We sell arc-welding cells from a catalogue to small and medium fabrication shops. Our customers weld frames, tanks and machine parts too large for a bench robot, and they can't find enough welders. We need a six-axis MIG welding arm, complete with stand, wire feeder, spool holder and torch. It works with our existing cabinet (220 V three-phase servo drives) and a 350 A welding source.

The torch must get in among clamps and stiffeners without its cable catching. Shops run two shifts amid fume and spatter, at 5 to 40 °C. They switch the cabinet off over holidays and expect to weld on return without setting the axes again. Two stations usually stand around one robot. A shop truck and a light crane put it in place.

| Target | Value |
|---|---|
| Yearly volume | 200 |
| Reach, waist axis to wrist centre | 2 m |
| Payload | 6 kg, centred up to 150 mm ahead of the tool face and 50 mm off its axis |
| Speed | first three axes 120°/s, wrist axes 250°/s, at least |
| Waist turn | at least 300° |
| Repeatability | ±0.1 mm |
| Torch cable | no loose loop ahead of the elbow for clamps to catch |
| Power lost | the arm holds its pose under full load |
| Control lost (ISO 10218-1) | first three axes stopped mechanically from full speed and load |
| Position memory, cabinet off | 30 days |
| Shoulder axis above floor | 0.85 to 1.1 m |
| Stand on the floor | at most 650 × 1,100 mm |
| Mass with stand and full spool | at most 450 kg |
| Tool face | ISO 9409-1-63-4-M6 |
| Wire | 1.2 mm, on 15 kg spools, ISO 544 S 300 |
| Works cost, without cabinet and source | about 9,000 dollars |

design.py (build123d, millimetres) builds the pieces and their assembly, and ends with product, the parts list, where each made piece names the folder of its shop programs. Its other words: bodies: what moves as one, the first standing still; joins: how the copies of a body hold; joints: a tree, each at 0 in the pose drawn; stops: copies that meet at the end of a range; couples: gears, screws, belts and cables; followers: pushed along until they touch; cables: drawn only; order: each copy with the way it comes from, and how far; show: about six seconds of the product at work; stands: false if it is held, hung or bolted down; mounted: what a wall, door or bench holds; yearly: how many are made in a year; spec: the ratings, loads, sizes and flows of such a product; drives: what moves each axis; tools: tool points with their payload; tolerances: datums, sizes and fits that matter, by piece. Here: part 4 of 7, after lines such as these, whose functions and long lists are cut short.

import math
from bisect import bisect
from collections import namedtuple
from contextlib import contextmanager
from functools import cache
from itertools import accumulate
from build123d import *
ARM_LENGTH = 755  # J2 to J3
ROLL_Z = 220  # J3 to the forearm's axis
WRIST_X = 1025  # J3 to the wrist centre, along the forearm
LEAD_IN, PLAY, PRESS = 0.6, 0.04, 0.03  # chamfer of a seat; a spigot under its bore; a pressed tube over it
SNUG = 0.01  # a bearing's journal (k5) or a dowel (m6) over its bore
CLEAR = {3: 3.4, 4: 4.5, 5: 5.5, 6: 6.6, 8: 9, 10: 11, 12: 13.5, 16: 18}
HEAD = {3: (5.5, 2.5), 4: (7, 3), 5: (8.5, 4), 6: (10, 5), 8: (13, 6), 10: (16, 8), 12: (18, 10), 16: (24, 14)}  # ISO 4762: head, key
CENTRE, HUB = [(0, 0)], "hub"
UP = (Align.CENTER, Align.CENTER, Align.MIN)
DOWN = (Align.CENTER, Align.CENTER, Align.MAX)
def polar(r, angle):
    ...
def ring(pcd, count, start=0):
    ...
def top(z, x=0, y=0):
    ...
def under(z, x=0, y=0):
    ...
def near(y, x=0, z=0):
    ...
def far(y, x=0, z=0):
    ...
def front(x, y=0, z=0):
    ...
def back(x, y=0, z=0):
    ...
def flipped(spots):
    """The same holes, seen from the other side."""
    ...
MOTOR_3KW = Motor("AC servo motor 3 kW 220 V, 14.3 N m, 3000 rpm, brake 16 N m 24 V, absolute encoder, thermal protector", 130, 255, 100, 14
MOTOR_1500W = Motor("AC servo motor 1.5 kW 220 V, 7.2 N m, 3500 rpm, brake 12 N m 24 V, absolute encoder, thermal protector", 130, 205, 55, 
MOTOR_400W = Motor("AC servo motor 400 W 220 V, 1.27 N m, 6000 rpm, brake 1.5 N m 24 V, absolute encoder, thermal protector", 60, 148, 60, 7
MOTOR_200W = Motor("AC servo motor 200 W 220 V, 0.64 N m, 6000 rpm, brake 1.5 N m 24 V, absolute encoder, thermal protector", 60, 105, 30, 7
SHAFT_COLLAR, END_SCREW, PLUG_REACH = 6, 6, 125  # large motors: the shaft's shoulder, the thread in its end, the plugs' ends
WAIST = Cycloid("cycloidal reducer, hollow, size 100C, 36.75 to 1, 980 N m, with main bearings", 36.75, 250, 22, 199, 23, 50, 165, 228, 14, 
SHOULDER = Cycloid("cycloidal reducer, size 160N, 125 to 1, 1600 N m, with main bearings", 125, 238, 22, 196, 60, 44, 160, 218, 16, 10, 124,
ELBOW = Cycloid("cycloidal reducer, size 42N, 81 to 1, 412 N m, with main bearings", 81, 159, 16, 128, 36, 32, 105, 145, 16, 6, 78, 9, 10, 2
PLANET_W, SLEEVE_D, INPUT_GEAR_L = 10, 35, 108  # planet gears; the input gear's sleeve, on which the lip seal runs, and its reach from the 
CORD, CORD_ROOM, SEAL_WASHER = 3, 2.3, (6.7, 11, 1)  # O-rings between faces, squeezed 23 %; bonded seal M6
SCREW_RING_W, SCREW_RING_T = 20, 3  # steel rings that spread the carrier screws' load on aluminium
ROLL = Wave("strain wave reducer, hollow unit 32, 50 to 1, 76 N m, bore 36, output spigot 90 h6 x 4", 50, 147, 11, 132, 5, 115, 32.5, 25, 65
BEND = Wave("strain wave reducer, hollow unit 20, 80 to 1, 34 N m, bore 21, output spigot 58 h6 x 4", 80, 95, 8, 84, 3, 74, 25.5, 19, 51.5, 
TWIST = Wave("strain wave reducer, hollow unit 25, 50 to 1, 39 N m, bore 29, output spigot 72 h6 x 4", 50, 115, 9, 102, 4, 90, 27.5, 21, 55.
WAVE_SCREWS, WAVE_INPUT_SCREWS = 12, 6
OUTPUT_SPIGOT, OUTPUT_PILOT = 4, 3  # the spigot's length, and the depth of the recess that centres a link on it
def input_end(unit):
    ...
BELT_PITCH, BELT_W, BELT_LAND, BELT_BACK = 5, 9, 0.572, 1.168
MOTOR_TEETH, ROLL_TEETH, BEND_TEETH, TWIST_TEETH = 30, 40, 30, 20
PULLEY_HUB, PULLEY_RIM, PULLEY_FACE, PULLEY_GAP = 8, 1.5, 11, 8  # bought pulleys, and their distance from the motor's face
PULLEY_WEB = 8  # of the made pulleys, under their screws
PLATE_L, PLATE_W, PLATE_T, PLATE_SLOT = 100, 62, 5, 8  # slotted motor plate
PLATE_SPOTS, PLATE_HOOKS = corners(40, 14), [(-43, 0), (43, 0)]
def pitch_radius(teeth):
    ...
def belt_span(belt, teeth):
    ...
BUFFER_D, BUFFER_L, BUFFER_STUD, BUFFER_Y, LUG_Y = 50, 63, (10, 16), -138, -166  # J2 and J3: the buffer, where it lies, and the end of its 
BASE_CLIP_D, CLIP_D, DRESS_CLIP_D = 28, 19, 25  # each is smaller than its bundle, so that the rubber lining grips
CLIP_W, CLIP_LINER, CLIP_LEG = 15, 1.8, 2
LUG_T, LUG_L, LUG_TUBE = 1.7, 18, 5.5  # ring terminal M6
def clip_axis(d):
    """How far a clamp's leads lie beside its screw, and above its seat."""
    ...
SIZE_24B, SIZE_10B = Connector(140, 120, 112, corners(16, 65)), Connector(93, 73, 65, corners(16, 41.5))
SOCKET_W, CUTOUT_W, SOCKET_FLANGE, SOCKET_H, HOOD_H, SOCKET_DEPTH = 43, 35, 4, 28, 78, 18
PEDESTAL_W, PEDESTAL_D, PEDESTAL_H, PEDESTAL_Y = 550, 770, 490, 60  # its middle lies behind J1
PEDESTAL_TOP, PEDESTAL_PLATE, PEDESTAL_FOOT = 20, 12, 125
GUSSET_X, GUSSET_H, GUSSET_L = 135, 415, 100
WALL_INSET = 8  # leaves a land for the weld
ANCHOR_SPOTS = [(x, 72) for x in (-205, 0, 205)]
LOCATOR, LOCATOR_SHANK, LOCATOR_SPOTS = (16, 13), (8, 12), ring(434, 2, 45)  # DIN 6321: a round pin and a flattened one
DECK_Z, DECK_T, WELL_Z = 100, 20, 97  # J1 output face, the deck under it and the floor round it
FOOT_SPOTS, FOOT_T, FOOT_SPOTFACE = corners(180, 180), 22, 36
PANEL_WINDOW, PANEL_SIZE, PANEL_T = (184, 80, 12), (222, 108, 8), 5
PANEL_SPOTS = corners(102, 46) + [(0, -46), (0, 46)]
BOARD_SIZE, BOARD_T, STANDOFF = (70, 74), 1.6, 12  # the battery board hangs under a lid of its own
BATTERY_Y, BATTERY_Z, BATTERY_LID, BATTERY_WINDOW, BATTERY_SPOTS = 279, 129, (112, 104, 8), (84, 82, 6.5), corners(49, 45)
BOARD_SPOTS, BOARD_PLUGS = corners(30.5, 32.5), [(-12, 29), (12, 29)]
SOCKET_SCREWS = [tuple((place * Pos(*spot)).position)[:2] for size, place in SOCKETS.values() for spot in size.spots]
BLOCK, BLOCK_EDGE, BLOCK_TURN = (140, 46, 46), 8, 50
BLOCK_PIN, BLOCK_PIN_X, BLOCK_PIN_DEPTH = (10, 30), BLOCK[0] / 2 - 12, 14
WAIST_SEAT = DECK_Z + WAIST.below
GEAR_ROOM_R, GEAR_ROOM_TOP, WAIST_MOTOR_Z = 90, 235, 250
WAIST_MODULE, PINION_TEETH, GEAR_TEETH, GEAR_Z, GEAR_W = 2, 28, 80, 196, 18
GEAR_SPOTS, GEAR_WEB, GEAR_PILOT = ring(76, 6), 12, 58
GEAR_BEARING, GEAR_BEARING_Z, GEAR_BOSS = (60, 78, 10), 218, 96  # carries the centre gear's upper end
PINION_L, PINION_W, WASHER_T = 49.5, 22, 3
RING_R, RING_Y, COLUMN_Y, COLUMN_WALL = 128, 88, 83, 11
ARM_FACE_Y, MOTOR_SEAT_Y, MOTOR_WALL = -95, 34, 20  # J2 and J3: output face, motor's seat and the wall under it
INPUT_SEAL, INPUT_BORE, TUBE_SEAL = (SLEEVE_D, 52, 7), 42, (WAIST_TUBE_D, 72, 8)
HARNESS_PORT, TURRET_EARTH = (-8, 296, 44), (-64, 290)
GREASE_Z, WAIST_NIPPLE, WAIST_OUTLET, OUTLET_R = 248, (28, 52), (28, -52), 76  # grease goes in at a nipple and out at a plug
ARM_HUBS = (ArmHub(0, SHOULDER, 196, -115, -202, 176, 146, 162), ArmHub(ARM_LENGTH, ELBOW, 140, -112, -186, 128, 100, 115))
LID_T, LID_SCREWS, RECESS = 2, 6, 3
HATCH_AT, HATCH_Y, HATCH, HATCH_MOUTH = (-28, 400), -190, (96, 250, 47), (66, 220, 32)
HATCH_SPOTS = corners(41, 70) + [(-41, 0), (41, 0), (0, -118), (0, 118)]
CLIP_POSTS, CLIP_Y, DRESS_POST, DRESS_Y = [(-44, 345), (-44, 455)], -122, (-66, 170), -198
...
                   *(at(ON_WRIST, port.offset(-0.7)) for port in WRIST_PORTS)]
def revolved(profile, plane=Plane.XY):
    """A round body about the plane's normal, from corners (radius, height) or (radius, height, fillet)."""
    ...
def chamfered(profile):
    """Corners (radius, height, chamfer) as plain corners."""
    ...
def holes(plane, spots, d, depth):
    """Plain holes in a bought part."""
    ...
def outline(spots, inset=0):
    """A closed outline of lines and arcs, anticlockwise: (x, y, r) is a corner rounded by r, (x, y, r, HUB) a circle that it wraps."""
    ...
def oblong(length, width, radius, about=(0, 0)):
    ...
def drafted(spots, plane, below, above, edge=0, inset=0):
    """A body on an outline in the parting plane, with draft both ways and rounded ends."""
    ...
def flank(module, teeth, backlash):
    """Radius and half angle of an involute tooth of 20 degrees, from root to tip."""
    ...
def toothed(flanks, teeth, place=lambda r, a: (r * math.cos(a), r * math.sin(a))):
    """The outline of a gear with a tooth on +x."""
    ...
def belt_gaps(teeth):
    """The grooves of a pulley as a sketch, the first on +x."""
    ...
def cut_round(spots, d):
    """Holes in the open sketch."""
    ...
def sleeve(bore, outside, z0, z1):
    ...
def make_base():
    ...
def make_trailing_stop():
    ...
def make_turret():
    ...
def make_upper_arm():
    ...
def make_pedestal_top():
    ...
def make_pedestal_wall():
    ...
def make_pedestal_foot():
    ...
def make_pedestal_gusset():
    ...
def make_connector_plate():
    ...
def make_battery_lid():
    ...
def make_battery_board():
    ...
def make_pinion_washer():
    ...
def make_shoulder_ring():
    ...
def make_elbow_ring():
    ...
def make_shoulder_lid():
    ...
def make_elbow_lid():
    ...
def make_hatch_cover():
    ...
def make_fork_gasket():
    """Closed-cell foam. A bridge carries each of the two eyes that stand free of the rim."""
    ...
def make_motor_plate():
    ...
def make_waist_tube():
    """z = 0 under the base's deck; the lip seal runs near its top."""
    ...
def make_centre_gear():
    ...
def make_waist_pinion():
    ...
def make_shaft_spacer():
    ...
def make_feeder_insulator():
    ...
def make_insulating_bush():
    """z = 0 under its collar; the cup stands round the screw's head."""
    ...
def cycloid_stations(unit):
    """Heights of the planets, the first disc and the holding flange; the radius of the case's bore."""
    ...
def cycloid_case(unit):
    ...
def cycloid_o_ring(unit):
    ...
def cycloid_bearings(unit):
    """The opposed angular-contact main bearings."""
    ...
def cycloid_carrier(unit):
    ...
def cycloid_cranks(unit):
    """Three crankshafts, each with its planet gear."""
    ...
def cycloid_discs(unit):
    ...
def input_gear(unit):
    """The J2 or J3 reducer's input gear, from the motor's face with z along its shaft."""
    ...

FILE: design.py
def make_waist_sleeve():
    """The J1 reducer's hollow input gear; z = 0 under the centre gear."""
    low, _, hold, end = (WAIST_SEAT - GEAR_Z + z for z in (*cycloid_stations(WAIST)[:3], WAIST.above - 1))
    r, journal = WAIST.pinion / 2, WAIST.bore / 2 - 0.05
    bearing = [(r, hold - 2), (r + 2.5, hold - 2), (r + 2.5, hold - 0.1), (journal, hold - 0.1), (journal, end + 0.1), (r + 5, end + 0.1), (r + 5, end + 3), (r, end + 3)]  # in the holding flange
    with BuildPart() as gear:
        add(revolved(chamfered([(GEAR_PILOT / 2, low), (r, low), *bearing, (r, -10), (46, -10), (46, 0, 0.5), (GEAR_PILOT / 2, 0, 0.5)])))
        holes(top(0), GEAR_SPOTS, 6, 10)
    return gear.part


def wave_housing(unit):
    with BuildPart() as case:
        with Locations((0, 0, -unit.depth)):
            Cylinder(unit.body / 2, unit.depth + unit.out_z - OUTPUT_SPIGOT, align=UP)
        chamfer(case.edges().filter_by(GeomType.CIRCLE), 0.8)
        Cylinder(unit.flange / 2, unit.thick, align=UP)
        holes(top(unit.thick), ring(unit.pcd, WAVE_SCREWS), unit.screw + 0.5, unit.thick)
        holes(top(unit.out_z), CENTRE, unit.output + 0.9, unit.out_z - 2)  # the output turns in here, on crossed rollers
        holes(under(-unit.depth), ring(0.86 * unit.body, 6, 30), 0.07 * unit.body, 2)  # sunk screws of the input cover
        Hole(unit.shaft / 2 + 0.45)
    return case.part


def wave_output(unit):
    bore, step = unit.shaft / 2 + 0.45, unit.out_z - OUTPUT_SPIGOT
    with BuildPart() as disc:
        add(revolved(chamfered([(bore, 2.3), (unit.output / 2, 2.3, 0.5), (unit.output / 2, step), (unit.spigot / 2, step), (unit.spigot / 2, unit.out_z, 0.2), (bore, unit.out_z, 1)])))
        holes(top(unit.out_z), ring(unit.out_pcd, unit.out_n), unit.out_m, 1.5 * unit.out_m)
    return disc.part


def wave_input(unit):
    """The hollow shaft with the wave generator."""
    low, step, high = -input_end(unit), -unit.depth - 0.4, unit.out_z + 1
    with BuildPart() as shaft:
        add(revolved(chamfered([(unit.bore / 2, low), (unit.input / 2, low), (unit.input / 2, step), (unit.shaft / 2, step), (unit.shaft / 2, high, 0.5), (unit.bore / 2, high, 0.5)])))
        holes(under(low), ring(unit.in_pcd, WAVE_INPUT_SCREWS), unit.in_m, 4.5)
    return shaft.part


def timing_belt(belt, teeth):
    """Round the driven pulley at the origin and the motor's pulley on +x."""
    span, r0, r1 = belt_span(belt, teeth), pitch_radius(teeth), pitch_radius(MOTOR_TEETH)
    lean = math.asin((r0 - r1) / span)
    wrap, run = r0 * (math.pi / 2 + lean), span * math.cos(lean)

    def point(s, out):
        """So far along the upper half from -x, and so far outside the pitch line."""
        turn = min(s, wrap) / r0 + max(s - wrap - run, 0) / r1
        centre = Vector(span if s > wrap + run else 0, 0) + Vector(math.cos(lean), -math.sin(lean)) * (s - wrap) * (wrap < s <= wrap + run)
        return centre + Vector(-math.cos(turn), math.sin(turn)) * ((r1 if s > wrap + run else r0) + out)

    tooth = [(u, -BELT_LAND - high) for u, high in ((-1.6, 0), (-1.4, 1.1), (-0.5, 2), (0.5, 2), (1.4, 1.1), (1.6, 0))]  # in straight lines
    half = [point(s, out) for k in range(belt) for u, out in tooth if 0 < (s := k * BELT_PITCH + u) < belt * BELT_PITCH / 2]
    with BuildPart() as band:
        with BuildSketch(top(-BELT_W / 2)):
            add(outline([(0, 0, r0 + BELT_BACK, HUB), (span, 0, r1 + BELT_BACK, HUB)]))
            Polygon(*[(p.X, -p.Y) for p in half], *[(p.X, p.Y) for p in half[::-1]], align=None, mode=Mode.SUBTRACT)
        extrude(amount=BELT_W)
    return band.part


@cache
def timing_pulley(teeth, bore, key=0):
    """z = 0 at the hub's end; the set screw lies over the key, or on -x where there is none."""
    tip, hub, low = pitch_radius(teeth) - BELT_LAND, pulley_hub(teeth), PULLEY_HUB + PULLEY_RIM
    high = low + PULLEY_FACE
    with BuildPart() as pulley:
        add(revolved([(bore / 2, 0), (hub, 0), (hub, PULLEY_HUB), (tip + 2.2, PULLEY_HUB), (tip + 2.2, low), (tip, low), (tip, high), (tip + 2.2, high), (tip + 2.2, high + PULLEY_RIM), (bore / 2, high + PULLEY_RIM)]))
        extrude(top(low) * belt_gaps(teeth), amount=PULLEY_FACE, dir=(0, 0, 1), mode=Mode.SUBTRACT)
        if key:
            with Locations((bore / 2, 0)):
                Box(4.6, key, high + PULLEY_RIM, align=UP, mode=Mode.SUBTRACT)
        holes(front(hub, 0, PULLEY_HUB / 2) if key else back(-hub, 0, PULLEY_HUB / 2), CENTRE, 4, hub)
    return pulley.part


def pulley_hub(teeth):
    return 0.55 * teeth


@cache
def make_mitre_gear():
    """Module 1, z from the apex; the teeth have the form of the back cone's spur gear."""
    r, slant = MITRE_TEETH / 2, math.sqrt(0.5)
    heel = lambda at: (at * slant, 2 * r - at * slant)
    toe, tip, inner = 1 - MITRE_FACE * slant / r, heel(r / slant + 1), heel(MITRE_HUB / 2 / slant)
    flanks = [(heel(at)[0] / heel(at)[1], half / slant) for at, half in flank(1, MITRE_TEETH / slant, 0.1)]
    with BuildPart() as gear:
        loft([Face(toothed(flanks, MITRE_TEETH, lambda at, a: (z * at * math.cos(a), z * at * math.sin(a), z))) for z in (5, MITRE_BACK + 1)], ruled=True)
        add(revolved([(4, toe * inner[1]), (toe * inner[0], toe * inner[1]), (toe * tip[0], toe * tip[1] + 0.05), (tip[0] - 0.05, tip[1] + 0.05), inner, (MITRE_HUB / 2, MITRE_BACK), (4, MITRE_BACK)]), mode=Mode.INTERSECT)
        holes(back(-MITRE_HUB / 2, 0, MITRE_SCREW), CENTRE, 4, MITRE_HUB / 2)
    return gear.part


# ---------------------------------------------------------------- standard parts
def hex_socket(z, key, depth):
    with BuildSketch(top(z), mode=Mode.PRIVATE) as socket:
        RegularPolygon(key / 2, 6, major_radius=False)
    extrude(socket.sketch, amount=-depth, mode=Mode.SUBTRACT)


@cache
def screw(norm, m, length):
    (head, key), shank = HEAD[m], [(0, -length), (0.38 * m, -length), (m / 2, 0.12 * m - length), (m / 2, 0)]
    heads = {"ISO4762": [(head / 2, 0), (head / 2, 0.9 * m), (head / 2 - 0.08 * m, m)], "ISO7380": [(0.95 * m, 0), (0.95 * m, 0.3 * m, 0.25 * m), (0.4 * m, 0.55 * m)], "ISO4026": []}
    profile = shank + heads[norm]
    with BuildPart() as bolt:
        add(revolved([*profile, (0, profile[-1][1])]))
        hex_socket(profile[-1][1], key if norm == "ISO4762" else m / 2, 0.4 * m)
    return bolt.part


def hexagon(flats, height, bore, turn=0):
    with BuildPart() as nut:
        with BuildSketch():
            RegularPolygon(flats / 2, 6, major_radius=False, rotation=turn)
            cut_round(CENTRE, bore)
        extrude(amount=height)
    return nut.part


def make_standoff():
    with BuildPart() as standoff:
        add(hexagon(5.5, STANDOFF, 3, 30))
        add(revolved(chamfered([(0, 0), (3.25, 0, 0.44), (3.25, STANDOFF, 0.44), (0, STANDOFF)])), mode=Mode.INTERSECT)
    return standoff.part


def dowel(d, length, over=SNUG):
    r = (d + over) / 2
    return revolved(chamfered([(0, 0), (r, 0, d / 10), (r, length, d / 10), (0, length)]))


def locating_pin(flattened):
    """z = 0 under its head. The flats look along x, so that it locates across the line to the round one."""
    (head, height), (shank, length) = LOCATOR, LOCATOR_SHANK
    r, foot = (head - SNUG) / 2, (shank + 2 * SNUG) / 2
    with BuildPart() as pin:
        add(revolved(chamfered([(0, -length), (foot, -length, LEAD_IN), (foot, 0), (r, 0), (r, height - 4), (r - 1, height), (0, height)])))
        if flattened:
            with BuildSketch():
                Rectangle(2 * head, 2 * head)
                Polygon((0.35 * head, 0), (0, 0.6 * head), (-0.35 * head, 0), (0, -0.6 * head), align=None, mode=Mode.SUBTRACT)
            extrude(amount=height, mode=Mode.SUBTRACT)
    return pin.part


def make_buffer():
    """Its steel foot and stud are drawn as one with it"""
    (m, stud), r = BUFFER_STUD, BUFFER_D / 2
    return revolved([(0, -stud), (m / 2 - 1, -stud), (m / 2, 1 - stud), (m / 2, 0), (r, 0), (r, BUFFER_L, 4), (0, BUFFER_L)])


def make_stop_block():
    with BuildPart() as block:
        with BuildSketch():
            RectangleRounded(*BLOCK[:2], BLOCK_EDGE)
        extrude(amount=BLOCK[2])
        holes(top(BLOCK[2]), [(BLOCK_PIN_X, 0)], 0.98 * BLOCK_PIN[0], BLOCK[2])
    return block.part


def o_ring(bore, cord=CORD):
    with BuildPart() as seal:
        Torus((bore + cord) / 2, cord / 2)
    return seal.part


@cache
def make_earth_lug():
    """The wire leaves along +x."""
    with BuildPart() as lug:
        with BuildSketch():
            SlotCenterPoint((3, 0), (6, 0), 10)
            cut_round(CENTRE, 6.4)
        extrude(amount=LUG_T)
        add(revolved([(0, LUG_L - 9), (LUG_TUBE / 2, LUG_L - 9), (LUG_TUBE / 2, LUG_L), (0, LUG_L)], front(0, 0, LUG_TUBE / 2 + 0.1)))
    return lug.part


@cache
def make_floor_anchor():
    """The stud's end with nut and washer; what lies in the floor is left off"""
    with BuildPart() as anchor:
        add(revolved(chamfered([(0, -PEDESTAL_PLATE), (8, -PEDESTAL_PLATE), (8, 0), (15, 0), (15, 3), (8, 3), (8, 24, 1.5), (0, 24)])))
        with Locations((0, 0, 3)):
            add(hexagon(24, 15, 10))
    return anchor.part


@cache
def parallel_key(motor):
    with BuildPart() as key:
        with BuildSketch():
            SlotOverall(motor.key_l, motor.key)
        extrude(amount=motor.key)
        chamfer(key.faces().filter_by(Plane.XY).edges(), 0.3)
    return key.part


@cache
def bearing_ring(size, outer):
    """A thin-section bearing's ring with its raceway."""
    bore, outside, width = size
    pitch, ball = (bore + outside) / 4, (outside - bore) / 4
    r0, r1 = (pitch + 0.3 * ball, outside / 2) if outer else (bore / 2, pitch - 0.3 * ball)
    with BuildPart() as race:
        add(revolved(chamfered([(r, z, 0.04 * width) for r, z in ((r0, 0), (r1, 0), (r1, width), (r0, width))])))
        with Locations((0, 0, width / 2)):
            Torus(pitch, 0.52 * ball, mode=Mode.SUBTRACT)
    return race.part


def bearing_balls(size, count):
    bore, outside, width = size
    pitch, ball = (bore + outside) / 4, (outside - bore) / 4
    with BuildPart() as balls:
        add(sleeve(2 * pitch - 0.35 * ball, 2 * pitch + 0.35 * ball, width / 2 - 0.2 * ball, width / 2 + 0.6 * ball))  # cage
        with Locations((0, 0, width / 2)), PolarLocations(pitch, count):
            Sphere(ball / 2)
    return balls.part


def bearing_seals(size):
    """Their rims are pressed into the outer ring, and their lips bear on the inner one."""
    bore, outside, width = size
    pitch, ball = (bore + outside) / 4, (outside - bore) / 4
    with BuildPart() as pair:
        for z in (0.06 * width, 0.84 * width):
            add(sleeve(2 * pitch - 0.72 * ball, 2 * pitch + 0.7 * ball, z, z + 0.1 * width))
    return pair.part


@cache
def lip_seal(size):
    """The spring's side looks up."""
    r, room, w = size[0] / 2, (size[1] - size[0]) / 2, size[2]
    case = [(0.93, 0), (1, 0.1), (1, 0.9), (0.93, 1), (0.76, 1), (0.72, 0.95), (0.72, 0.28)]
    lips = [(0.3, 0.28), (0.25, 0.42), (0.4, 0.6), (0.36, 0.88), (0.23, 0.95), (0, 0.72), (0.2, 0.28), (0, 0.1), (0, 0.04), (0.22, 0)]
    return revolved([(r + a * room, b * w) for a, b in case] + [(r + a * w, b * w) for a, b in lips])


def make_sealing_cap():
    r = CAP_D / 2
    return revolved([(0, 0), (r, 0, 0.4), (r, CAP_T), (r - 2.5, CAP_T), (r - 2.5, 2), (0, 2)])


def circlip(inside, outside, thickness, shift):
    """As it sits in its groove, thinning toward the gap."""
    with BuildPart() as clip:
        with BuildSketch():
            with Locations((0, max(shift, 0))):
                Circle(outside / 2)
            cut_round([(0, min(shift, 0))], inside)
            Rectangle(inside / 4, outside, align=(Align.CENTER, Align.MAX), mode=Mode.SUBTRACT)
        extrude(amount=thickness)
    return clip.part


@cache
def make_grease_nipple():
    with BuildPart() as nipple:
        add(hexagon(9, 3, 3, 30))
        add(revolved([(1.25, -5.5), (3.4, -5.5), (4, -4.9), (4, 0), (3, 0), (3, 3), (2.45, 4.4), (2.45, 5.8), (3.25, 6.8), (3.25, 7.9), (1.6, 10.5), (1, 10.5), (1, 10), (0, 10.5), (0, 3), (1.25, 3)]))
    return nipple.part


@cache
def make_grommet():
    r, lip, low = PORT_D / 2, PORT_D / 2 + 3.5, -LID_T - 2.2
    return revolved([(14, low, 0.4), (lip, low, 0.8), (lip, -LID_T), (r, -LID_T), (r, 0), (lip, 0), (lip, 2.2, 0.8), (14, 2.2, 0.4)])


def cable_bush(d, length, bore, neck=10):
    """With a neck that a cable tie draws onto the leads; its slit and the tie are left off"""
    r = bore / 2
    return revolved([(r, -length, 0.6), (d / 2, -length), (d / 2, 0), (d / 2 + 3, 0), (d / 2 + 3, 2.5, 1), (r + 2, 2.5), (r + 2, neck, 0.6), (r, neck, 0.6)])


@cache
def p_clip(d):
    """The screw at the origin, the leads along y on -x."""
    offset, height = clip_axis(d)
    with BuildPart() as clip:
        with BuildSketch(Plane.XZ):
            with Locations((-offset, 0)):
                Rectangle(offset + CLIP_W / 2, CLIP_LEG, align=(Align.MIN, Align.MIN))
            with Locations((-offset, height)):
                Circle(height)
                Circle(d / 2, mode=Mode.SUBTRACT)
        extrude(amount=CLIP_W / 2, both=True)
        holes(top(CLIP_LEG), CENTRE, 6.4, CLIP_LEG)
    return clip.part


def make_band_clamp():
    """The screw at the origin, the band along y on +x; the rubber lining presses it onto the seat."""
    with BuildPart() as clamp:
        with BuildSketch(Plane.XZ):
            Rectangle(8, BAND_CLAMP_T, align=(Align.CENTER, Align.MIN))
            with Locations((BAND_OFFSET, 0)):
                RectangleRounded(4 * WRIST_LEAD + 2 * BAND_CLAMP_T, 2 * (WRIST_LEAD + BAND_CLAMP_T), 1 + BAND_CLAMP_T)
                RectangleRounded(4 * WRIST_LEAD, 2 * WRIST_LEAD, 1, mode=Mode.SUBTRACT)
            split(bisect_by=near(0))
        extrude(amount=BAND_CLAMP_W / 2, both=True)
        holes(top(BAND_CLAMP_T), CENTRE, CLEAR[4], BAND_CLAMP_T)
    return clamp.part


def make_cable_tie():
    """Drawn tight round the conduit and the four leads on top of it."""
    bundle = [(0, 0, CONDUIT[0] / 2, HUB), *((*polar(TIE_R, 90 - turn), WRIST_LEAD / 2, HUB) for turn in TIE_SPREAD)]
    with BuildPart() as tie:
        with BuildSketch():
            add(outline(bundle, -TIE_T))
            add(outline(bundle), mode=Mode.SUBTRACT)
        extrude(amount=TIE_W / 2, both=True)
        with Locations((0, -(CONDUIT[0] + TIE_T + TIE_HEAD[1]) / 2)):
            Box(*TIE_HEAD)
    return tie.part


def make_barrel_liner():
    """z along the barrel. The strip ends at the hatch's edges, and is cut away where the band leaves for the socket."""
    way_out = ELBOW_SOCKET[0] - CUTOUT_W / 2 - 3
    with BuildPart() as liner:
        add(sleeve(2 * (BAND_ROOM_R - LINER_T), 2 * BAND_ROOM_R, *LINER_X))
        with Locations((0, BAND_HATCH_AT[1] - ROLL_Z)):
            Box(BAND_ROOM_R + 1, BAND_HATCH[1], BARREL_X1, align=(Align.MAX, Align.CENTER, Align.MIN), mode=Mode.SUBTRACT)
        with Locations((12, BAND_HATCH_AT[1] - ROLL_Z, way_out)):
            Box(2 * BAND_ROOM_R, 2 * BAND_ROOM_R, BARREL_X1, align=(Align.MAX, Align.MAX, Align.MIN), mode=Mode.SUBTRACT)
    return liner.part


def socket(size):
    """Bulkhead housing with its insert, and the lever on +x."""
    with BuildPart() as housing:
        with BuildSketch():
            RectangleRounded(SOCKET_W, size.flange, 4)
            cut_round(size.spots, CLEAR[4])
        extrude(amount=SOCKET_FLANGE)
        with BuildSketch():
            RectangleRounded(SOCKET_W, size.housing, 5)
        extrude(amount=SOCKET_H)
        Box(CUTOUT_W - 2, size.cutout - 2, SOCKET_DEPTH, align=DOWN)
        with Locations((SOCKET_W / 2 + 2, 0, SOCKET_H - 7)):
            Box(5, size.housing - 16, 14)
    return housing.part


def make_elbow_socket():
    """A frame behind the insert carries the band's clamp, so that no pull reaches the contacts."""
    width, end = CUTOUT_W - 2, -SOCKET_DEPTH - FRAME_L
    with BuildPart() as housing:
        add(socket(SIZE_10B))
        with Locations((-width / 2, -FRAME_DROP, end)):
            Box(2, SIZE_10B.cutout / 2 - 1 - FRAME_DROP, FRAME_L, align=(Align.MIN, Align.MAX, Align.MIN))
            Box(width, FRAME_T, BAND_CLAMP_W, align=(Align.MIN, Align.MAX, Align.MIN))
        holes(FRAME_SHELF, CENTRE, 4, FRAME_T)
    return housing.part


def plug(size):
    """In its socket's frame."""
    with BuildPart() as hood:
        add(drafted(oblong(SOCKET_W, size.housing, 5), top(SOCKET_H), 0, HOOD_H - 24, 6))
        add(revolved([(0, 40), (18, 40), (18, HOOD_H - 6), (15, HOOD_H), (0, HOOD_H)], top(SOCKET_H)))  # gland
    return hood.part


# ---------------------------------------------------------------- welding gear
def make_feeder_case():
    """In the elbow's frame; the near side is open."""
    middle, length, height = (FEEDER_X0 + FEEDER_X1) / 2, FEEDER_X1 - FEEDER_X0, FEEDER_TOP - FEEDER_Z
    with BuildPart() as case:
        with BuildSketch(far(0, middle, FEEDER_Z + height / 2)):
            RectangleRounded(length, height, 8)
        extrude(amount=FEEDER_Y, both=True)
        with BuildSketch(far(FEEDER_Y, middle, FEEDER_Z + height / 2)):
            RectangleRounded(length - 2 * FEEDER_WALL, height - 2 * FEEDER_WALL, 5)
        extrude(amount=2 * FEEDER_Y - 3, mode=Mode.SUBTRACT)
        with BuildSketch(far(FEEDER_Y, middle, FEEDER_Z + height / 2)):  # frame of the opening
            RectangleRounded(length - 2 * FEEDER_WALL, height - 2 * FEEDER_WALL, 5)
            RectangleRounded(length - 36, height - 44, 8, mode=Mode.SUBTRACT)
        extrude(amount=2)
        with BuildSketch(top(FEEDER_Z)):  # foot
            with Locations((FEED_ROLLS[0][0], 0)):
                RectangleRounded(170, 2 * FEEDER_Y + 40, 6)
            cut_round(FEEDER_SPOTS, BUSH_HOLE)
        extrude(amount=FEEDER_FOOT)
        holes(front(FEEDER_X1, 0, ROLL_Z), CENTRE, 18, length)  # the wire's line
        holes(front(FEEDER_X1, 0, ROLL_Z), CENTRE, PIN_SOCKET, FEEDER_WALL)
        holes(far(-FEEDER_Y, FEED_ROLLS[0][0], ROLL_Z), CENTRE, 92, 3)
        holes(far(-FEEDER_Y), [SIGNAL_AT], 10, 3)
        for y, z in FEEDER_PORTS.values():
            add(revolved([(0, -2), (11, -2), (11, 8), (9, 8), (9, FEEDER_INLET), (0, FEEDER_INLET)], back(FEEDER_X0, y, z)))
    return case.part


def make_feeder_drive():
    """The drive plate with its pressure arm, wire inlet and torch socket."""
    x, z = FEED_ROLLS[0][0], ROLL_Z
    with BuildPart() as drive:
        add(drafted([(x - 68, z - 56, 14), (x + 68, z - 56, 14), (x + 68, z + 44, 10), (x + 30, z + 66, 20), (x - 30, z + 66, 20), (x - 68, z + 44, 10)], far(-10), 0, 14))
        for guide in (x - 62, x + 62):
            with Locations((guide, 2, z + 8)):
                Box(12, 26, 62)
        with Locations((x, 2, z + 55)):
            Box(128, 26, 12)
        mouth, bore, r = FEEDER_X1 + FEEDER_OUTLET, POWER_PIN[0] / 2, PIN_SOCKET / 2
        floor = mouth - POWER_PIN[1] - 0.5
        add(revolved([(1, x + 60), (r, x + 60), (r, FEEDER_X1), (r + 3, FEEDER_X1), (r + 3, mouth, 2), (bore + LEAD_IN, mouth), (bore, mouth - LEAD_IN), (bore, floor), (1, floor)], front(0, 0, z)))
        add(sleeve(0, 12, bore + 1, bore + 8).moved(near(0, PIN_SCREW_X, z).location))
        holes(near(bore + 8, PIN_SCREW_X, z), CENTRE, 6, 10)
        add(revolved([(1, FEEDER_X0 - x + 60), (9, FEEDER_X0 - x + 60), (9, 14), (6, 14), (6, FEEDER_INLET), (1, FEEDER_INLET)], back(FEEDER_X0, 0, z)))
    return drive.part


def make_power_pin():
    """z = 0 at the socket's mouth; the insulated sleeve over the crimp points to the wrist. The pigtail folds into the sleeve's slot to pass the wrist's bores."""
    r, (sleeve_d, sleeve_l) = (POWER_PIN[0] - PLAY) / 2, PIN_SLEEVE
    with BuildPart() as pin:
        add(revolved(chamfered([(2, -POWER_PIN[1]), (r, -POWER_PIN[1], 1), (r, 0), (sleeve_d / 2, 0, 0.5), (sleeve_d / 2, sleeve_l, 1), (2, sleeve_l)])))
        with BuildSketch(back(-POWER_PIN[0] / 2, 0, PIGTAIL_SLOT[1] / 2)):
            Rectangle(*PIGTAIL_SLOT)
        extrude(amount=sleeve_d, mode=Mode.SUBTRACT)
    return pin.part


def make_signal_socket():
    """M8, A-coded, IEC 61076-2-104; z = 0 on the feeder's wall. Shell, nut and insert are drawn as one"""
    return revolved([(0, -SIGNAL_TAIL), (5, -SIGNAL_TAIL), (5, -5.5), (6.5, -5.5), (6.5, -3), (5, -3), (5, 0), (6.5, 0), (6.5, 2.5, 0.4), (4, 2.5), (4, -SIGNAL_DEPTH), (0, -SIGNAL_DEPTH)])


def make_signal_plug():
    """z = 0 at the end of its threaded ring. Ring, body and pins are drawn as one"""
    return revolved(chamfered([(0, 0), (4, 0, 0.5), (4, 6.5), (5, 6.5), (5, 11), (6.25, 11, 0.5), (6.25, SIGNAL_PLUG_L - 8), (4, SIGNAL_PLUG_L), (0, SIGNAL_PLUG_L)]))


def make_feeder_rolls():
    with BuildPart() as rolls:
        for x, z in FEED_ROLLS:
            add(revolved([(0, -10), (20, -10), (20, -1), (19, 0), (20, 1), (20, 10), (13, 10), (13, 8), (7, 8), (7, 20, 2), (0, 20)], near(0, x, z)))
    return rolls.part


def make_feeder_motor():
    with BuildPart() as motor:
        add(revolved([(0, 24), (46, 24), (46, FEEDER_Y), (62, FEEDER_Y), (62, FEEDER_Y + 24, 6), (22, FEEDER_Y + 26), (22, FEEDER_Y + 46, 4), (0, FEEDER_Y + 46)], far(0, FEED_ROLLS[0][0], ROLL_Z)))
    return motor.part


def make_gas_valve():
    """Solenoid valve, shut without current; its inlet lies on the case's rear wall."""
    y, z = FEEDER_PORTS["gas"]
    x = FEEDER_X0 + FEEDER_WALL + VALVE_L / 2
    with BuildPart() as valve:
        with Locations((x, y, z)):
            Box(VALVE_L, 22, 22)
        add(revolved([(0, 11), (12, 11), (12, VALVE_H, 2), (0, VALVE_H)], top(z, x, y)))
    return valve.part


def make_spool_spindle():
    end = SPOOL_GAP + SPOOL_W + SPOOL_NUT
    return revolved([(6, BRACKET_T), (35, BRACKET_T), (35, SPOOL_GAP - 6), (14.9, SPOOL_GAP - 6), (14.9, end + 0.2), (18, end + 0.2), (18, end + 8, 3), (0, end + 8), (0, BRACKET_T + 24), (6, BRACKET_T + 24)])


def make_spool_guard():
    r, rim = SPOOL_D / 2 + 4, SPOOL_GAP + SPOOL_W + 2
    with BuildPart() as guard:
        add(revolved([(35, BRACKET_T), (r + GUARD_T, BRACKET_T, 9), (r + GUARD_T, rim), (r, rim), (r, BRACKET_T + GUARD_T, 6), (35, BRACKET_T + GUARD_T)]))
        with BuildSketch(back(-110, -57, 64)):  # the wire's way out, from a full spool and from an empty one
            RectangleRounded(70, 80, 8)
        extrude(amount=60, mode=Mode.SUBTRACT)
    return guard.part


def make_spool_hub():
    neck, end = SPOOL_GAP + SPOOL_W, SPOOL_GAP + SPOOL_W + SPOOL_NUT
    with BuildPart() as hub:
        add(revolved([(15, SPOOL_GAP - 5.9), (56, SPOOL_GAP - 5.9), (56, SPOOL_GAP), (SPOOL_BORE / 2 - 0.2, SPOOL_GAP), (SPOOL_BORE / 2 - 0.2, neck - 3), (SPOOL_THREAD / 2, neck - 3), (SPOOL_THREAD / 2, end), (15, end)]))
        with Locations((*SPOOL_PIN, SPOOL_GAP)):  # drives the reel
            Cylinder(4.7, 14, align=UP)
    return hub.part


def make_spool_nut():
    with BuildPart() as nut:
        add(sleeve(SPOOL_THREAD, 76, 0, SPOOL_NUT - 3))
        holes(top(SPOOL_NUT), ring(82, 8), 14, SPOOL_NUT - 4)
    return nut.part


def make_spool():
    """Size S 300 of ISO 544."""
    r, core, hub, wall = SPOOL_D / 2, SPOOL_CORE / 2, SPOOL_BORE / 2, 4
    with BuildPart() as reel:
        add(revolved([(hub, 0), (r, 0), (r, wall), (core, wall), (core, SPOOL_W - wall), (r, SPOOL_W - wall), (r, SPOOL_W), (core - 3, SPOOL_W), (core - 3, wall), (hub + 3, wall), (hub + 3, SPOOL_W), (hub, SPOOL_W)]))
        with PolarLocations((core + hub) / 2, 6, 30):
            Box(core - hub - 3, 3, SPOOL_W - 6, align=UP)
        holes(top(wall), [SPOOL_PIN], 10, wall)
    return reel.part


def make_conduit_coupling():
    """Body and insulating liner are drawn as one"""
    with BuildPart() as coupling:
        add(hexagon(19, 6, 4))
        add(revolved([(2, -BRACKET_T - 2), (6, -BRACKET_T - 2), (6, 6), (9, 6), (9, COUPLING_L - 6), (6, COUPLING_L), (2, COUPLING_L)]))
    return coupling.part


def make_collision_sensor():
    bore, (rim, thick), (spigot, depth) = TWIST_TUBE[1] / 2, SENSOR_FLANGE, SENSOR_SPIGOT
    pilot = (spigot - PLAY) / 2
    with BuildPart() as sensor:
        add(revolved([(bore, -depth), (pilot, -depth, LEAD_IN), (pilot, 0), (rim / 2, 0), (rim / 2, thick, 1), (24, thick), (24, BELLOWS_X[1]), (29, BELLOWS_X[1], 1), (29, HOLDER_X - 14, 6), (19, HOLDER_X),
                      (GAS_BORE / 2, HOLDER_X), (GAS_BORE / 2, CABLE_SEAT), (bore, CABLE_SEAT)]))
        holes(top(thick), SENSOR_SPOTS, CLEAR[5], thick)
        with BuildSketch(), Locations(*SENSOR_PIN):  # the dowel's slot points at the spigot, so that it only clocks
            SlotCenterToCenter(1, SENSOR_DOWEL[0] + 2 * SNUG, rotation=SENSOR_PIN_TURN)
        extrude(amount=thick, mode=Mode.SUBTRACT)
    return sensor.part


def make_sensor_bellows():
    z0, z1 = BELLOWS_X
    return revolved([(24, z0), *((28 - 2.5 * (k % 2), z0 + (z1 - z0) * k / 10) for k in range(11)), (24, z1)])


def make_torch_holder():
    """An arm off the sensor and a clamp round the torch's body."""
    with BuildPart() as holder:
        with BuildSketch(front(-14)):
            add(outline([(-36, HOLDER_X + 18, 5), (-14, HOLDER_X, 1), (16, HOLDER_X, 2), (16, HOLDER_X + 12, 2), (-14, HOLDER_X + 22, 6), (-14, GRIP_X - 20, 4), (18, GRIP_X - 20, 3), (18, GRIP_X, 3), (-36, GRIP_X, 8)]))
        extrude(amount=28)
        holes(front(14), [(-25, HOLDER_X + 28), (-25, GRIP_X - 12)], 9, 3)  # sunk clamp screws
        add(sleeve(0, 20, HOLDER_X, GRIP_X))
        holes(top(GRIP_X), CENTRE, GAS_BORE, GRIP_X - HOLDER_X)
    return holder.part


def make_holder_cover():
    """A cloth sleeve over the collision switch's lead, from the sensor's head to the torch's body. Its seam and straps are drawn as one with it"""
    head, room = BELLOWS_X[1], 42
    inside = [(29, head + 1), (29, head + 10), (room, head + 18), (room, GRIP_X - 2), (19, GRIP_X + 14), (19, GRIP_X + 24)]
    return revolved(inside + [(r + 1.5, z) for r, z in inside[::-1]])


def make_torch_body():
    return revolved([(GAS_BORE / 2, GRIP_X), (19, GRIP_X), (19, NECK_NUT_X - 6, 3), (15, NECK_NUT_X), (GAS_BORE / 2, NECK_NUT_X)])


def make_neck_nut():
    return revolved(chamfered([(GAS_BORE / 2, NECK_NUT_X), (17, NECK_NUT_X, 1), (17, NECK_X, 4), (GAS_BORE / 2, NECK_X)]))


def make_swan_neck():
    with BuildPart() as neck:
        with BuildLine(Plane.YZ) as path:
            straight = Line((0, NECK_X), (0, NECK_X + NECK_STRAIGHT))
            bend = JernArc(straight @ 1, straight % 1, NECK_RADIUS, -NECK_BEND)
            Line(bend @ 1, bend @ 1 + (bend % 1) * NECK_END)
        with BuildSketch(top(NECK_X)):
            Circle(10)
            Circle(GAS_BORE / 2, mode=Mode.SUBTRACT)
        sweep(path=path.wire())
    return neck.part


def make_gas_nozzle():
    return revolved([(5, 0), (11.5, 0), (11.5, NOZZLE_L - 22, 30), (9, NOZZLE_L), (7.5, NOZZLE_L), (9, 20), (5, 20)])


def make_contact_tip():
    """The tip for 1.2 mm wire, on the diffuser that lets the gas out into the nozzle."""
    with BuildPart() as tip:
        add(revolved([(GAS_BORE / 2, 0), (5, 0), (5, 30), (4, 30), (4, NOZZLE_L - 10), (2, NOZZLE_L - 2), (0.7, NOZZLE_L - 2), (0.7, DIFFUSER_Z + 5), (GAS_BORE / 2, DIFFUSER_Z + 3)]))
        for plane in (front(5, 0, DIFFUSER_Z), near(5, 0, DIFFUSER_Z)):
            holes(plane, CENTRE, DIFFUSER_HOLE, 10)
    return tip.part


# ================================================================ screws
# Each set: standard, thread, length, body, the face under its heads (z away from the work), its places on that face, and whether it has thread lock.
Screws = namedtuple("Screws", "norm m length body face spots locked")
CYCLOIDS, WAVES = {"J1": WAIST, "J2": SHOULDER, "J3": ELBOW}, {"J4": ROLL, "J5": BEND, "J6": TWIST}
MOTORS = {"J1": MOTOR_3KW, "J2": MOTOR_3KW, "J3": MOTOR_1500W, "J4": MOTOR_400W, "J5": MOTOR_200W, "J6": MOTOR_200W}
MOTOR_ON = {"J1": "turret", "J2": "turret", "J3": "elbow", "J4": "elbow", "J5": "forearm", "J6": "forearm"}
CASE_ON = {**MOTOR_ON, "J6": "wrist"}
OUTPUT_ON = {"J1": "base", "J2": "upper arm", "J3": "upper arm", "J4": "forearm", "J5": "wrist", "J6": "flange"}


def caps(m, length, body, frame, plane, spots=CENTRE, norm="ISO4762", locked=False):
    return Screws(norm, m, length, body, at(frame, plane), spots, locked)


def set_screw(length, body, frame, plane):
    return caps(4, length, body, frame, plane, norm="ISO4026", locked=True)

def motor_screws(axis, length):
    """At J1 the thread lock also seals the two holes that reach the gear room."""
    motor = MOTORS[axis]
    return caps(motor.screw, length, MOTOR_ON[axis], ON_MOTOR[axis], top(motor.flange), ring(motor.pcd, 4, 45), locked=axis not in ("J2", "J3"))


def case_screws(axis, length):
    unit = CYCLOIDS[axis]
    return caps(unit.case_m, length, CASE_ON[axis], ON_CASE[axis], under(-unit.thick), ring(unit.case_pcd, unit.case_n))


def carrier_screws(axis, length, wall):
    unit = CYCLOIDS[axis]
    return caps(unit.out_m, length, OUTPUT_ON[axis], ON_OUTPUT[axis], under(-unit.below - wall), ring(unit.out_pcd, unit.out_n))


def input_screws(axis, frame, web):
    return caps(WAVES[axis].in_m, 12, f"{axis} input", frame, top(web), ring(WAVES[axis].in_pcd, WAVE_INPUT_SCREWS), locked=True)


def lid_screws(hub):
    return caps(4, 10, "upper arm", ON_ARM, far(hub.lid_y - LID_T, 0, hub.z), ring(hub.lid_pcd, LID_SCREWS, 30), "ISO7380")


SCREWS = {
    "Foot bolt": caps(16, 45, "base", ON_BASE, top(FOOT_T + 3), FOOT_SPOTS),
    "Connector plate screw": caps(5, 12, "base", ON_PANEL, top(PANEL_T), PANEL_SPOTS),
    "Socket screw": caps(4, 8, "base", ON_PANEL, top(PANEL_T + SOCKET_FLANGE), SOCKET_SCREWS),
    "Elbow socket screw": caps(4, 12, "elbow", ON_SOCKET["Elbow"], top(SOCKET_FLANGE), SIZE_10B.spots),
    "Band cover screw": caps(4, 10, "elbow", ON_BAND_COVER, top(LID_T), BAND_COVER_SPOTS, "ISO7380"),
    "Drum clamp screw": caps(4, 10, "forearm", ON_BAND_CLAMPS[0], top(BAND_CLAMP_T), locked=True),
    "Socket clamp screw": caps(4, 6, "elbow", ON_BAND_CLAMPS[1], top(BAND_CLAMP_T), locked=True),
    "Battery lid screw": caps(4, 10, "base", ON_BATTERY, top(LID_T), BATTERY_SPOTS, "ISO7380"),
    "Standoff screw": caps(3, 6, "base", ON_BATTERY, top(LID_T), BOARD_SPOTS),
    "Board screw": caps(3, 8, "base", ON_BOARD, top(BOARD_T), BOARD_SPOTS),
    **{f"{body.capitalize()} earth screw": caps(6, 12, body, ON_EARTH[body], top(LUG_T)) for body in ON_EARTH},
    "Base clamp screw": caps(6, 12, "base", ON_BASE_CLIP, top(CLIP_LEG), locked=True),
    "J1 carrier screw": carrier_screws("J1", 35, DECK_T),
    "J2 carrier screw": carrier_screws("J2", 40, ARM_FACE_Y - ARM_HUBS[0].floor + SCREW_RING_T),
    "J3 carrier screw": carrier_screws("J3", 30, ARM_FACE_Y - ARM_HUBS[1].floor + SCREW_RING_T),
    **{f"{axis} reducer screw": case_screws(axis, length) for axis, length in (("J1", 40), ("J2", 40), ("J3", 30))},
    **{f"{axis} motor screw": motor_screws(axis, 25 if axis in CYCLOIDS else 12) for axis in MOTORS},
    "Centre gear screw": caps(6, 20, "J1 input", ON_CENTRE_GEAR, top(GEAR_WEB), GEAR_SPOTS, locked=True),
    "Pinion screw": caps(END_SCREW, 16, "J1 rotor", ON_SHAFT["J1"], top(SHAFT_COLLAR + PINION_L + WASHER_T), locked=True),
    **{f"{axis} input gear screw": caps(END_SCREW, 65, f"{axis} rotor", ON_SHAFT[axis], top(INPUT_GEAR_L + SEAL_WASHER[2]), locked=True) for axis in ("J2", "J3")},
    "Shoulder lid screw": lid_screws(ARM_HUBS[0]),
    "Elbow lid screw": lid_screws(ARM_HUBS[1]),
    "Hatch screw": caps(4, 10, "upper arm", ON_ARM, far(HATCH_Y - LID_T, *HATCH_AT), HATCH_SPOTS, "ISO7380"),
    "Harness clip screw": caps(6, 12, "upper arm", ON_ARM, far(CLIP_Y - CLIP_LEG), CLIP_POSTS, locked=True),
    "Welding lead clip screw": caps(6, 12, "upper arm", ON_ARM, far(DRESS_Y - CLIP_LEG, *DRESS_POST), locked=True),
    "J4 reducer screw": caps(ROLL.screw, 20, "elbow", ON_CASE["J4"], under(0), ring(ROLL.pcd, WAVE_SCREWS)),
    "J5 reducer screw": caps(BEND.screw, 14, "forearm", ON_CASE["J5"], under(0), ring(BEND.pcd, WAVE_SCREWS)),
    "J6 reducer screw": caps(TWIST.screw, 16, "wrist", ON_CASE["J6"], top(TWIST.thick), ring(TWIST.pcd, WAVE_SCREWS)),
    "J4 output screw": caps(ROLL.out_m, 20, "forearm", ON_FOREARM, front(DRUM_X0 + DRUM_HUB), DRUM_SPOTS, locked=True),
    "J5 output screw": caps(BEND.out_m, 16, "wrist", ON_WRIST, far(EAR_FLOOR), ring(BEND.out_pcd, BEND.out_n, 22.5), locked=True),
    "J6 output screw": caps(TWIST.out_m, 12, "flange", ON_FLANGE, front(FLANGE_X - FLANGE_T + FLANGE_WEB), FLANGE_SPOTS, locked=True),
    "J4 pulley screw": input_screws("J4", ON_PULLEY["J4"], PULLEY_WEB),
    "J5 pulley screw": input_screws("J5", ON_PULLEY["J5"], PULLEY_WEB),
    "Twist gear screw": input_screws("J6", ON_SPUR, SPUR_W),
    **{f"{axis} plate screw": caps(5, 12, MOTOR_ON[axis], ON_PLATE[axis], top(PLATE_T), PLATE_SPOTS, locked=True) for axis in WAVES},
    **{f"{axis} pulley set screw": set_screw(6, f"{axis} rotor", ON_SHAFT[axis], front(MOTOR_200W.shaft / 2 + 8, 0, PULLEY_GAP + PULLEY_HUB / 2)) for axis in WAVES},
    "Cross pulley set screw": set_screw(6, "J6 cross shaft", ON_CROSS, back(-FLAT_R - 6, 0, LAY_Y + PAD_Y + PULLEY_GAP + PULLEY_HUB / 2)),
    "Cross mitre set screw": set_screw(4, "J6 cross shaft", ON_CROSS, back(-FLAT_R - 4, 0, MITRE_SCREW)),
    "Lay mitre set screw": set_screw(4, "J6 lay shaft", ON_LAY, back(-FLAT_R - 4, 0, MITRE_SCREW)),
    "Belt case screw": caps(5, 40, "elbow", ON_BARREL, back(CASE_X0 + 12), flipped(CASE_SPOTS)),
    "Belt cover screw": caps(4, 10, "elbow", ON_BARREL, back(CASE_X0 - LID_T), flipped(CASE_LID_SPOTS), "ISO7380"),
    "Forearm tube screw": caps(6, 25, "forearm", ON_FOREARM, front(TUBE_X0 + TUBE_FLANGE), REAR_SPOTS),
    "Fork screw": caps(6, 25, "forearm", ON_FOREARM, back(TUBE_X1 - TUBE_FLANGE), TUBE_SPOTS),
    "Trunnion screw": caps(4, 12, "wrist", ON_WRIST, far(EAR_FAR - TRUNNION_FLANGE), TRUNNION_SPOTS),
    "Bearing carrier screw": caps(4, 16, "forearm", ON_FOREARM, far(-PAD_Y - CARRIER_FLANGE, WRIST_X), CARRIER_SPOTS),
    "Near cover screw": caps(4, 20, "forearm", ON_FOREARM, near(COVER_Y + COVER_SEAT), flipped(COVER_SPOTS)),
    "Far cover screw": caps(4, 20, "forearm", ON_FOREARM, far(-COVER_Y - COVER_SEAT), COVER_SPOTS),
    "Tool screw": caps(6, 30, "flange", ON_FLANGE, front(FLANGE_X + INSULATOR_T + ADAPTER_SEAT + BUSH_T + BUSH_WASHER), TOOL_SPOTS, locked=True),
    "Sensor screw": caps(5, 16, "flange", ON_TORCH, top(SENSOR_FLANGE[1]), SENSOR_SPOTS, locked=True),
    "Power pin screw": caps(6, 8, "elbow", ON_BARREL, near((POWER_PIN[0] - PLAY) / 2 + 8, PIN_SCREW_X), norm="ISO4026"),
    "Feeder bracket screw": caps(8, 16, "elbow", ON_ELBOW, top(FEEDER_DECK + BRACKET_T), DECK_SPOTS, "ISO7380", True),
    "Feeder screw": caps(6, 30, "elbow", ON_ELBOW, top(FEEDER_Z + FEEDER_FOOT + BUSH_T + BUSH_WASHER), FEEDER_SPOTS, locked=True),
    "Spool bracket screw": caps(10, 20, "turret", ON_TURRET, SPOOL_FOOT.offset(BRACKET_T), flipped(SPOOL_FOOT_SPOTS), locked=True),
    "Spindle screw": caps(12, 25, "turret", ON_SPOOL, under(0), locked=True),
}


def on(frame, plane, spots):
    return [at(frame, plane) * Pos(*spot) for spot in spots]


def screw_name(name):
    return name + ", thread lock" * SCREWS[name].locked


def screws(name):
    s = SCREWS[name]
    return [place * screw(s.norm, s.m, s.length) for place in on(s.face, Plane.XY, s.spots)]


if __name__ == "__main__":
    pedestal_foot, pedestal_wall, pedestal_gusset, motor_plate = make_pedestal_foot(), make_pedestal_wall(), make_pedestal_gusset(), make_motor_plate()
    feeder_insulator, shaft_spacer, foot_washer, standoff = make_feeder_insulator(), make_shaft_spacer(), sleeve(17, 30, 0, 3), make_standoff()
    inner_608, outer_608 = sleeve(SMALL_BEARING[0], 12.5, 0, SMALL_BEARING[2]), sleeve(12.7, SMALL_BEARING[1], 0, SMALL_BEARING[2])
    motor_pulley = timing_pulley(MOTOR_TEETH, MOTOR_200W.shaft, MOTOR_200W.key)
    insulating_bush, bush_washer, grease_plug = make_insulating_bush(), sleeve(6.4, 12, 0, BUSH_WASHER), screw("ISO4026", 8, 8)  # the plug's taper is left off
    bushes = on(ON_FLANGE, front(FLANGE_X + INSULATOR_T + ADAPTER_SEAT), TOOL_SPOTS) + on(ON_ELBOW, top(FEEDER_Z + FEEDER_FOOT), FEEDER_SPOTS)
    small_bearings = [frame * Pos(0, 0, end - SMALL_BEARING[2]) for frame, end in ((ON_LAY, LAY_BEARING_X + SMALL_BEARING[2]), (ON_LAY, LAY_BEARING_X + LAY_PAIR), (ON_CROSS, CROSS_SEAT + BEARING_PAIR))]
    band_clamp, cable_tie, fork_gasket, gasket_ring = make_band_clamp(), make_cable_tie(), make_fork_gasket(), sleeve(GASKET_RING[0] + 0.1, GASKET_RING[1], 0, GASKET_RING[2])
    shoulder_lid, elbow_lid, stop_block, buffer = make_shoulder_lid(), make_elbow_lid(), make_stop_block(), make_buffer()
    assembly = Compound(children=[
        *[side * pedestal_foot for side in ON_SIDES],  # Pedestal foot
        *[at(side, far(WALL_INSET + PEDESTAL_PLATE, 0, PEDESTAL_PLATE)) * pedestal_wall for side in ON_SIDES],  # Pedestal wall
        *[at(side, front(x - PEDESTAL_PLATE / 2, WALL_INSET + PEDESTAL_PLATE, PEDESTAL_PLATE)) * pedestal_gusset for side in ON_SIDES for x in (-GUSSET_X, GUSSET_X)],  # Pedestal gusset
        Pos(0, PEDESTAL_Y, PEDESTAL_H - PEDESTAL_TOP) * make_pedestal_top(),  # Pedestal top-1
        at(ON_BASE, top(0, *LOCATOR_SPOTS[0])) * locating_pin(False),  # Round locating pin-1
        at(ON_BASE, top(0, *LOCATOR_SPOTS[1]), 45) * locating_pin(True),  # Flattened locating pin-1
        *[place * make_floor_anchor() for side in ON_SIDES for place in on(side, top(PEDESTAL_PLATE), ANCHOR_SPOTS)],  # Floor anchor
        # base
        ON_BASE * make_base(),  # Base-1
        *[place * foot_washer for place in on(ON_BASE, top(FOOT_T), FOOT_SPOTS)],  # Foot washer
        at(ON_BASE, top(DECK_Z - DECK_T)) * make_waist_tube(),  # Waist tube-1
        at(ON_BASE, top(DECK_Z - CORD_ROOM / 2)) * o_ring(WAIST.o_ring),  # Deck O-ring-1
        at(ON_BASE, top(WELL_Z)) * make_trailing_stop(),  # Trailing stop-1
        *[place * dowel(*BLOCK_PIN) for place in on(ON_BASE, top(WELL_Z - BLOCK_PIN_DEPTH), BLOCK_PINS)],  # Block pin
        *[at(ON_BASE, plane) * stop_block for plane in BLOCK_PLANES],  # J1 buffer
        ON_BASE_CLIP * p_clip(BASE_CLIP_D),  # Base clamp-1
        *[place * make_earth_lug() for place in ON_EARTH.values()],  # Earth lug
        ON_PANEL * make_connector_plate(),  # Connector plate-1
        ON_SOCKET["Power"] * socket(SIZE_24B),  # Power socket-1
        ON_SOCKET["Encoder"] * socket(SIZE_10B),  # Encoder socket-1
        ON_SOCKET["Power"] * plug(SIZE_24B),  # Power plug-1
        ON_SOCKET["Encoder"] * plug(SIZE_10B),  # Encoder plug-1
        ON_BATTERY * make_battery_lid(),  # Battery lid-1
        *[place * standoff for place in on(ON_BATTERY, under(0), BOARD_SPOTS)],  # Standoff
        ON_BOARD * make_battery_board(),  # Battery board-1
        # turret and J1
        ON_TURRET * make_turret(),  # Turret-1
        ON_MOTOR["J1"] * Pos(0, 0, -MOTOR_3KW.pilot_h - CORD_ROOM / 2) * o_ring(MOTOR_3KW.pilot - 2 * CORD),  # Motor O-ring-1
        at(ON_TURRET, under(GEAR_ROOM_TOP + 1 + TUBE_SEAL[2])) * lip_seal(TUBE_SEAL),  # J1 lip seal-1
        ON_CENTRE_GEAR * make_waist_sleeve(),  # J1 reducer input gear-1
        ON_CENTRE_GEAR * make_centre_gear(),  # Centre gear-1
        at(ON_TURRET, top(GEAR_BEARING_Z)) * bearing_ring(GEAR_BEARING, True),  # J1 bearing outer ring-1
        at(ON_TURRET, top(GEAR_BEARING_Z)) * bearing_balls(GEAR_BEARING, 27),  # J1 bearing balls-1
        at(ON_TURRET, top(GEAR_BEARING_Z)) * bearing_seals(GEAR_BEARING),  # J1 bearing seals-1
        at(ON_TURRET, top(GEAR_BEARING_Z)) * bearing_ring(GEAR_BEARING, False),  # J1 bearing inner ring-1
        ON_MOTOR["J1"] * Pos(0, 0, -SHAFT_COLLAR - PINION_L) * make_waist_pinion(),  # Waist pinion-1
        ON_SHAFT["J1"] * Pos(0, 0, SHAFT_COLLAR + PINION_L) * make_pinion_washer(),  # Pinion washer-1
        at(ON_TURRET, top(GREASE_Z, *WAIST_NIPPLE)) * make_grease_nipple(),  # Grease nipple-1
        *[place * grease_plug for place in ON_GREASE_PLUGS],  # Grease plug
        # upper arm, J2 and J3
        ON_ARM * make_upper_arm(),  # Upper arm-1
        ON_SHAFT["J2"] * input_gear(SHOULDER),  # J2 reducer input gear-1
        ON_SHAFT["J3"] * input_gear(ELBOW),  # J3 reducer input gear-1
        *[ON_SHAFT[axis] * Pos(0, 0, INPUT_GEAR_L) * sleeve(*SEAL_WASHER[:2], 0, SEAL_WASHER[2]) for axis in ("J2", "J3")],  # Seal washer
        *[at(ON_ARM, far(ARM_FACE_Y - CORD_ROOM / 2, 0, hub.z)) * o_ring(hub.reducer.o_ring) for hub in ARM_HUBS],  # Hub O-ring
        at(ON_ARM, far(ARM_HUBS[0].floor)) * make_shoulder_ring(),  # Shoulder ring-1
        at(ON_ARM, far(ARM_HUBS[1].floor, 0, ARM_LENGTH)) * make_elbow_ring(),  # Elbow ring-1
        ON_SHAFT["J2"] * Pos(0, 0, MOTOR_3KW.pilot_h + 1.5) * lip_seal(INPUT_SEAL),  # Input lip seal-1
        ON_SHAFT["J3"] * Pos(0, 0, MOTOR_3KW.pilot_h + 1.5) * lip_seal(INPUT_SEAL),  # Input lip seal-2
        at(ON_ARM, far(ARM_HUBS[0].floor)) * make_grease_nipple(),  # Grease nipple-2
        at(ON_ARM, far(ARM_HUBS[1].floor, 0, ARM_LENGTH)) * make_grease_nipple(),  # Grease nipple-3
        *[at(ON_ARM, far(ARM_HUBS[0].lid_y), turn) * shoulder_lid for turn in (0, 180)],  # Shoulder lid
        *[at(ON_ARM, far(ARM_HUBS[1].lid_y, 0, ARM_LENGTH), turn) * elbow_lid for turn in (0, 180)],  # Elbow lid
        *[at(ON_ARM, far(hub.lid_y - LID_T, 0, hub.z)) * make_grommet() for hub in ARM_HUBS],  # Grommet
        at(ON_ARM, far(HATCH_Y, *HATCH_AT)) * make_hatch_cover(),  # Hatch cover-1
        *[place * p_clip(CLIP_D) for place in ON_CLIPS],  # P-clip
        ON_DRESS_CLIP * p_clip(DRESS_CLIP_D),  # Welding lead clip-1
        at(ON_TURRET, far(-COLUMN_Y, *HARNESS_PORT[:2])) * cable_bush(HARNESS_PORT[2], COLUMN_WALL, CLIP_D),  # Turret cable bush-1
        at(ON_ARM, near(PORT_Y, *ARM_PORT)) * cable_bush(PORT_D, 12, CLIP_D),  # Arm cable bush-1
        *[place * buffer for place in ON_BUFFER[:2]],  # J2 buffer
        *[place * buffer for place in ON_BUFFER[2:]],  # J3 buffer
        # cycloidal reducers
        ON_CASE["J1"] * cycloid_case(WAIST),  # J1 reducer case-1
        ON_CASE["J1"] * cycloid_bearings(WAIST),  # J1 reducer main bearings-1
        ON_CASE["J1"] * cycloid_o_ring(WAIST),  # J1 reducer O-ring-1
        ON_OUTPUT["J1"] * cycloid_carrier(WAIST),  # J1 reducer carrier-1
        ON_OUTPUT["J1"] * cycloid_cranks(WAIST),  # J1 reducer crankshafts-1
        ON_OUTPUT["J1"] * cycloid_discs(WAIST),  # J1 reducer discs-1
        ON_CASE["J2"] * cycloid_case(SHOULDER),  # J2 reducer case-1
        ON_CASE["J2"] * cycloid_bearings(SHOULDER),  # J2 reducer main bearings-1
        ON_CASE["J2"] * cycloid_o_ring(SHOULDER),  # J2 reducer O-ring-1
        ON_OUTPUT["J2"] * cycloid_carrier(SHOULDER),  # J2 reducer carrier-1
        ON_OUTPUT["J2"] * cycloid_cranks(SHOULDER),  # J2 reducer crankshafts-1
        ON_OUTPUT["J2"] * cycloid_discs(SHOULDER),  # J2 reducer discs-1
        ON_CASE["J3"] * cycloid_case(ELBOW),  # J3 reducer case-1
        ON_CASE["J3"] * cycloid_bearings(ELBOW),  # J3 reducer main bearings-1
        ON_CASE["J3"] * cycloid_o_ring(ELBOW),  # J3 reducer O-ring-1
        ON_OUTPUT["J3"] * cycloid_carrier(ELBOW),  # J3 reducer carrier-1
        ON_OUTPUT["J3"] * cycloid_cranks(ELBOW),  # J3 reducer crankshafts-1
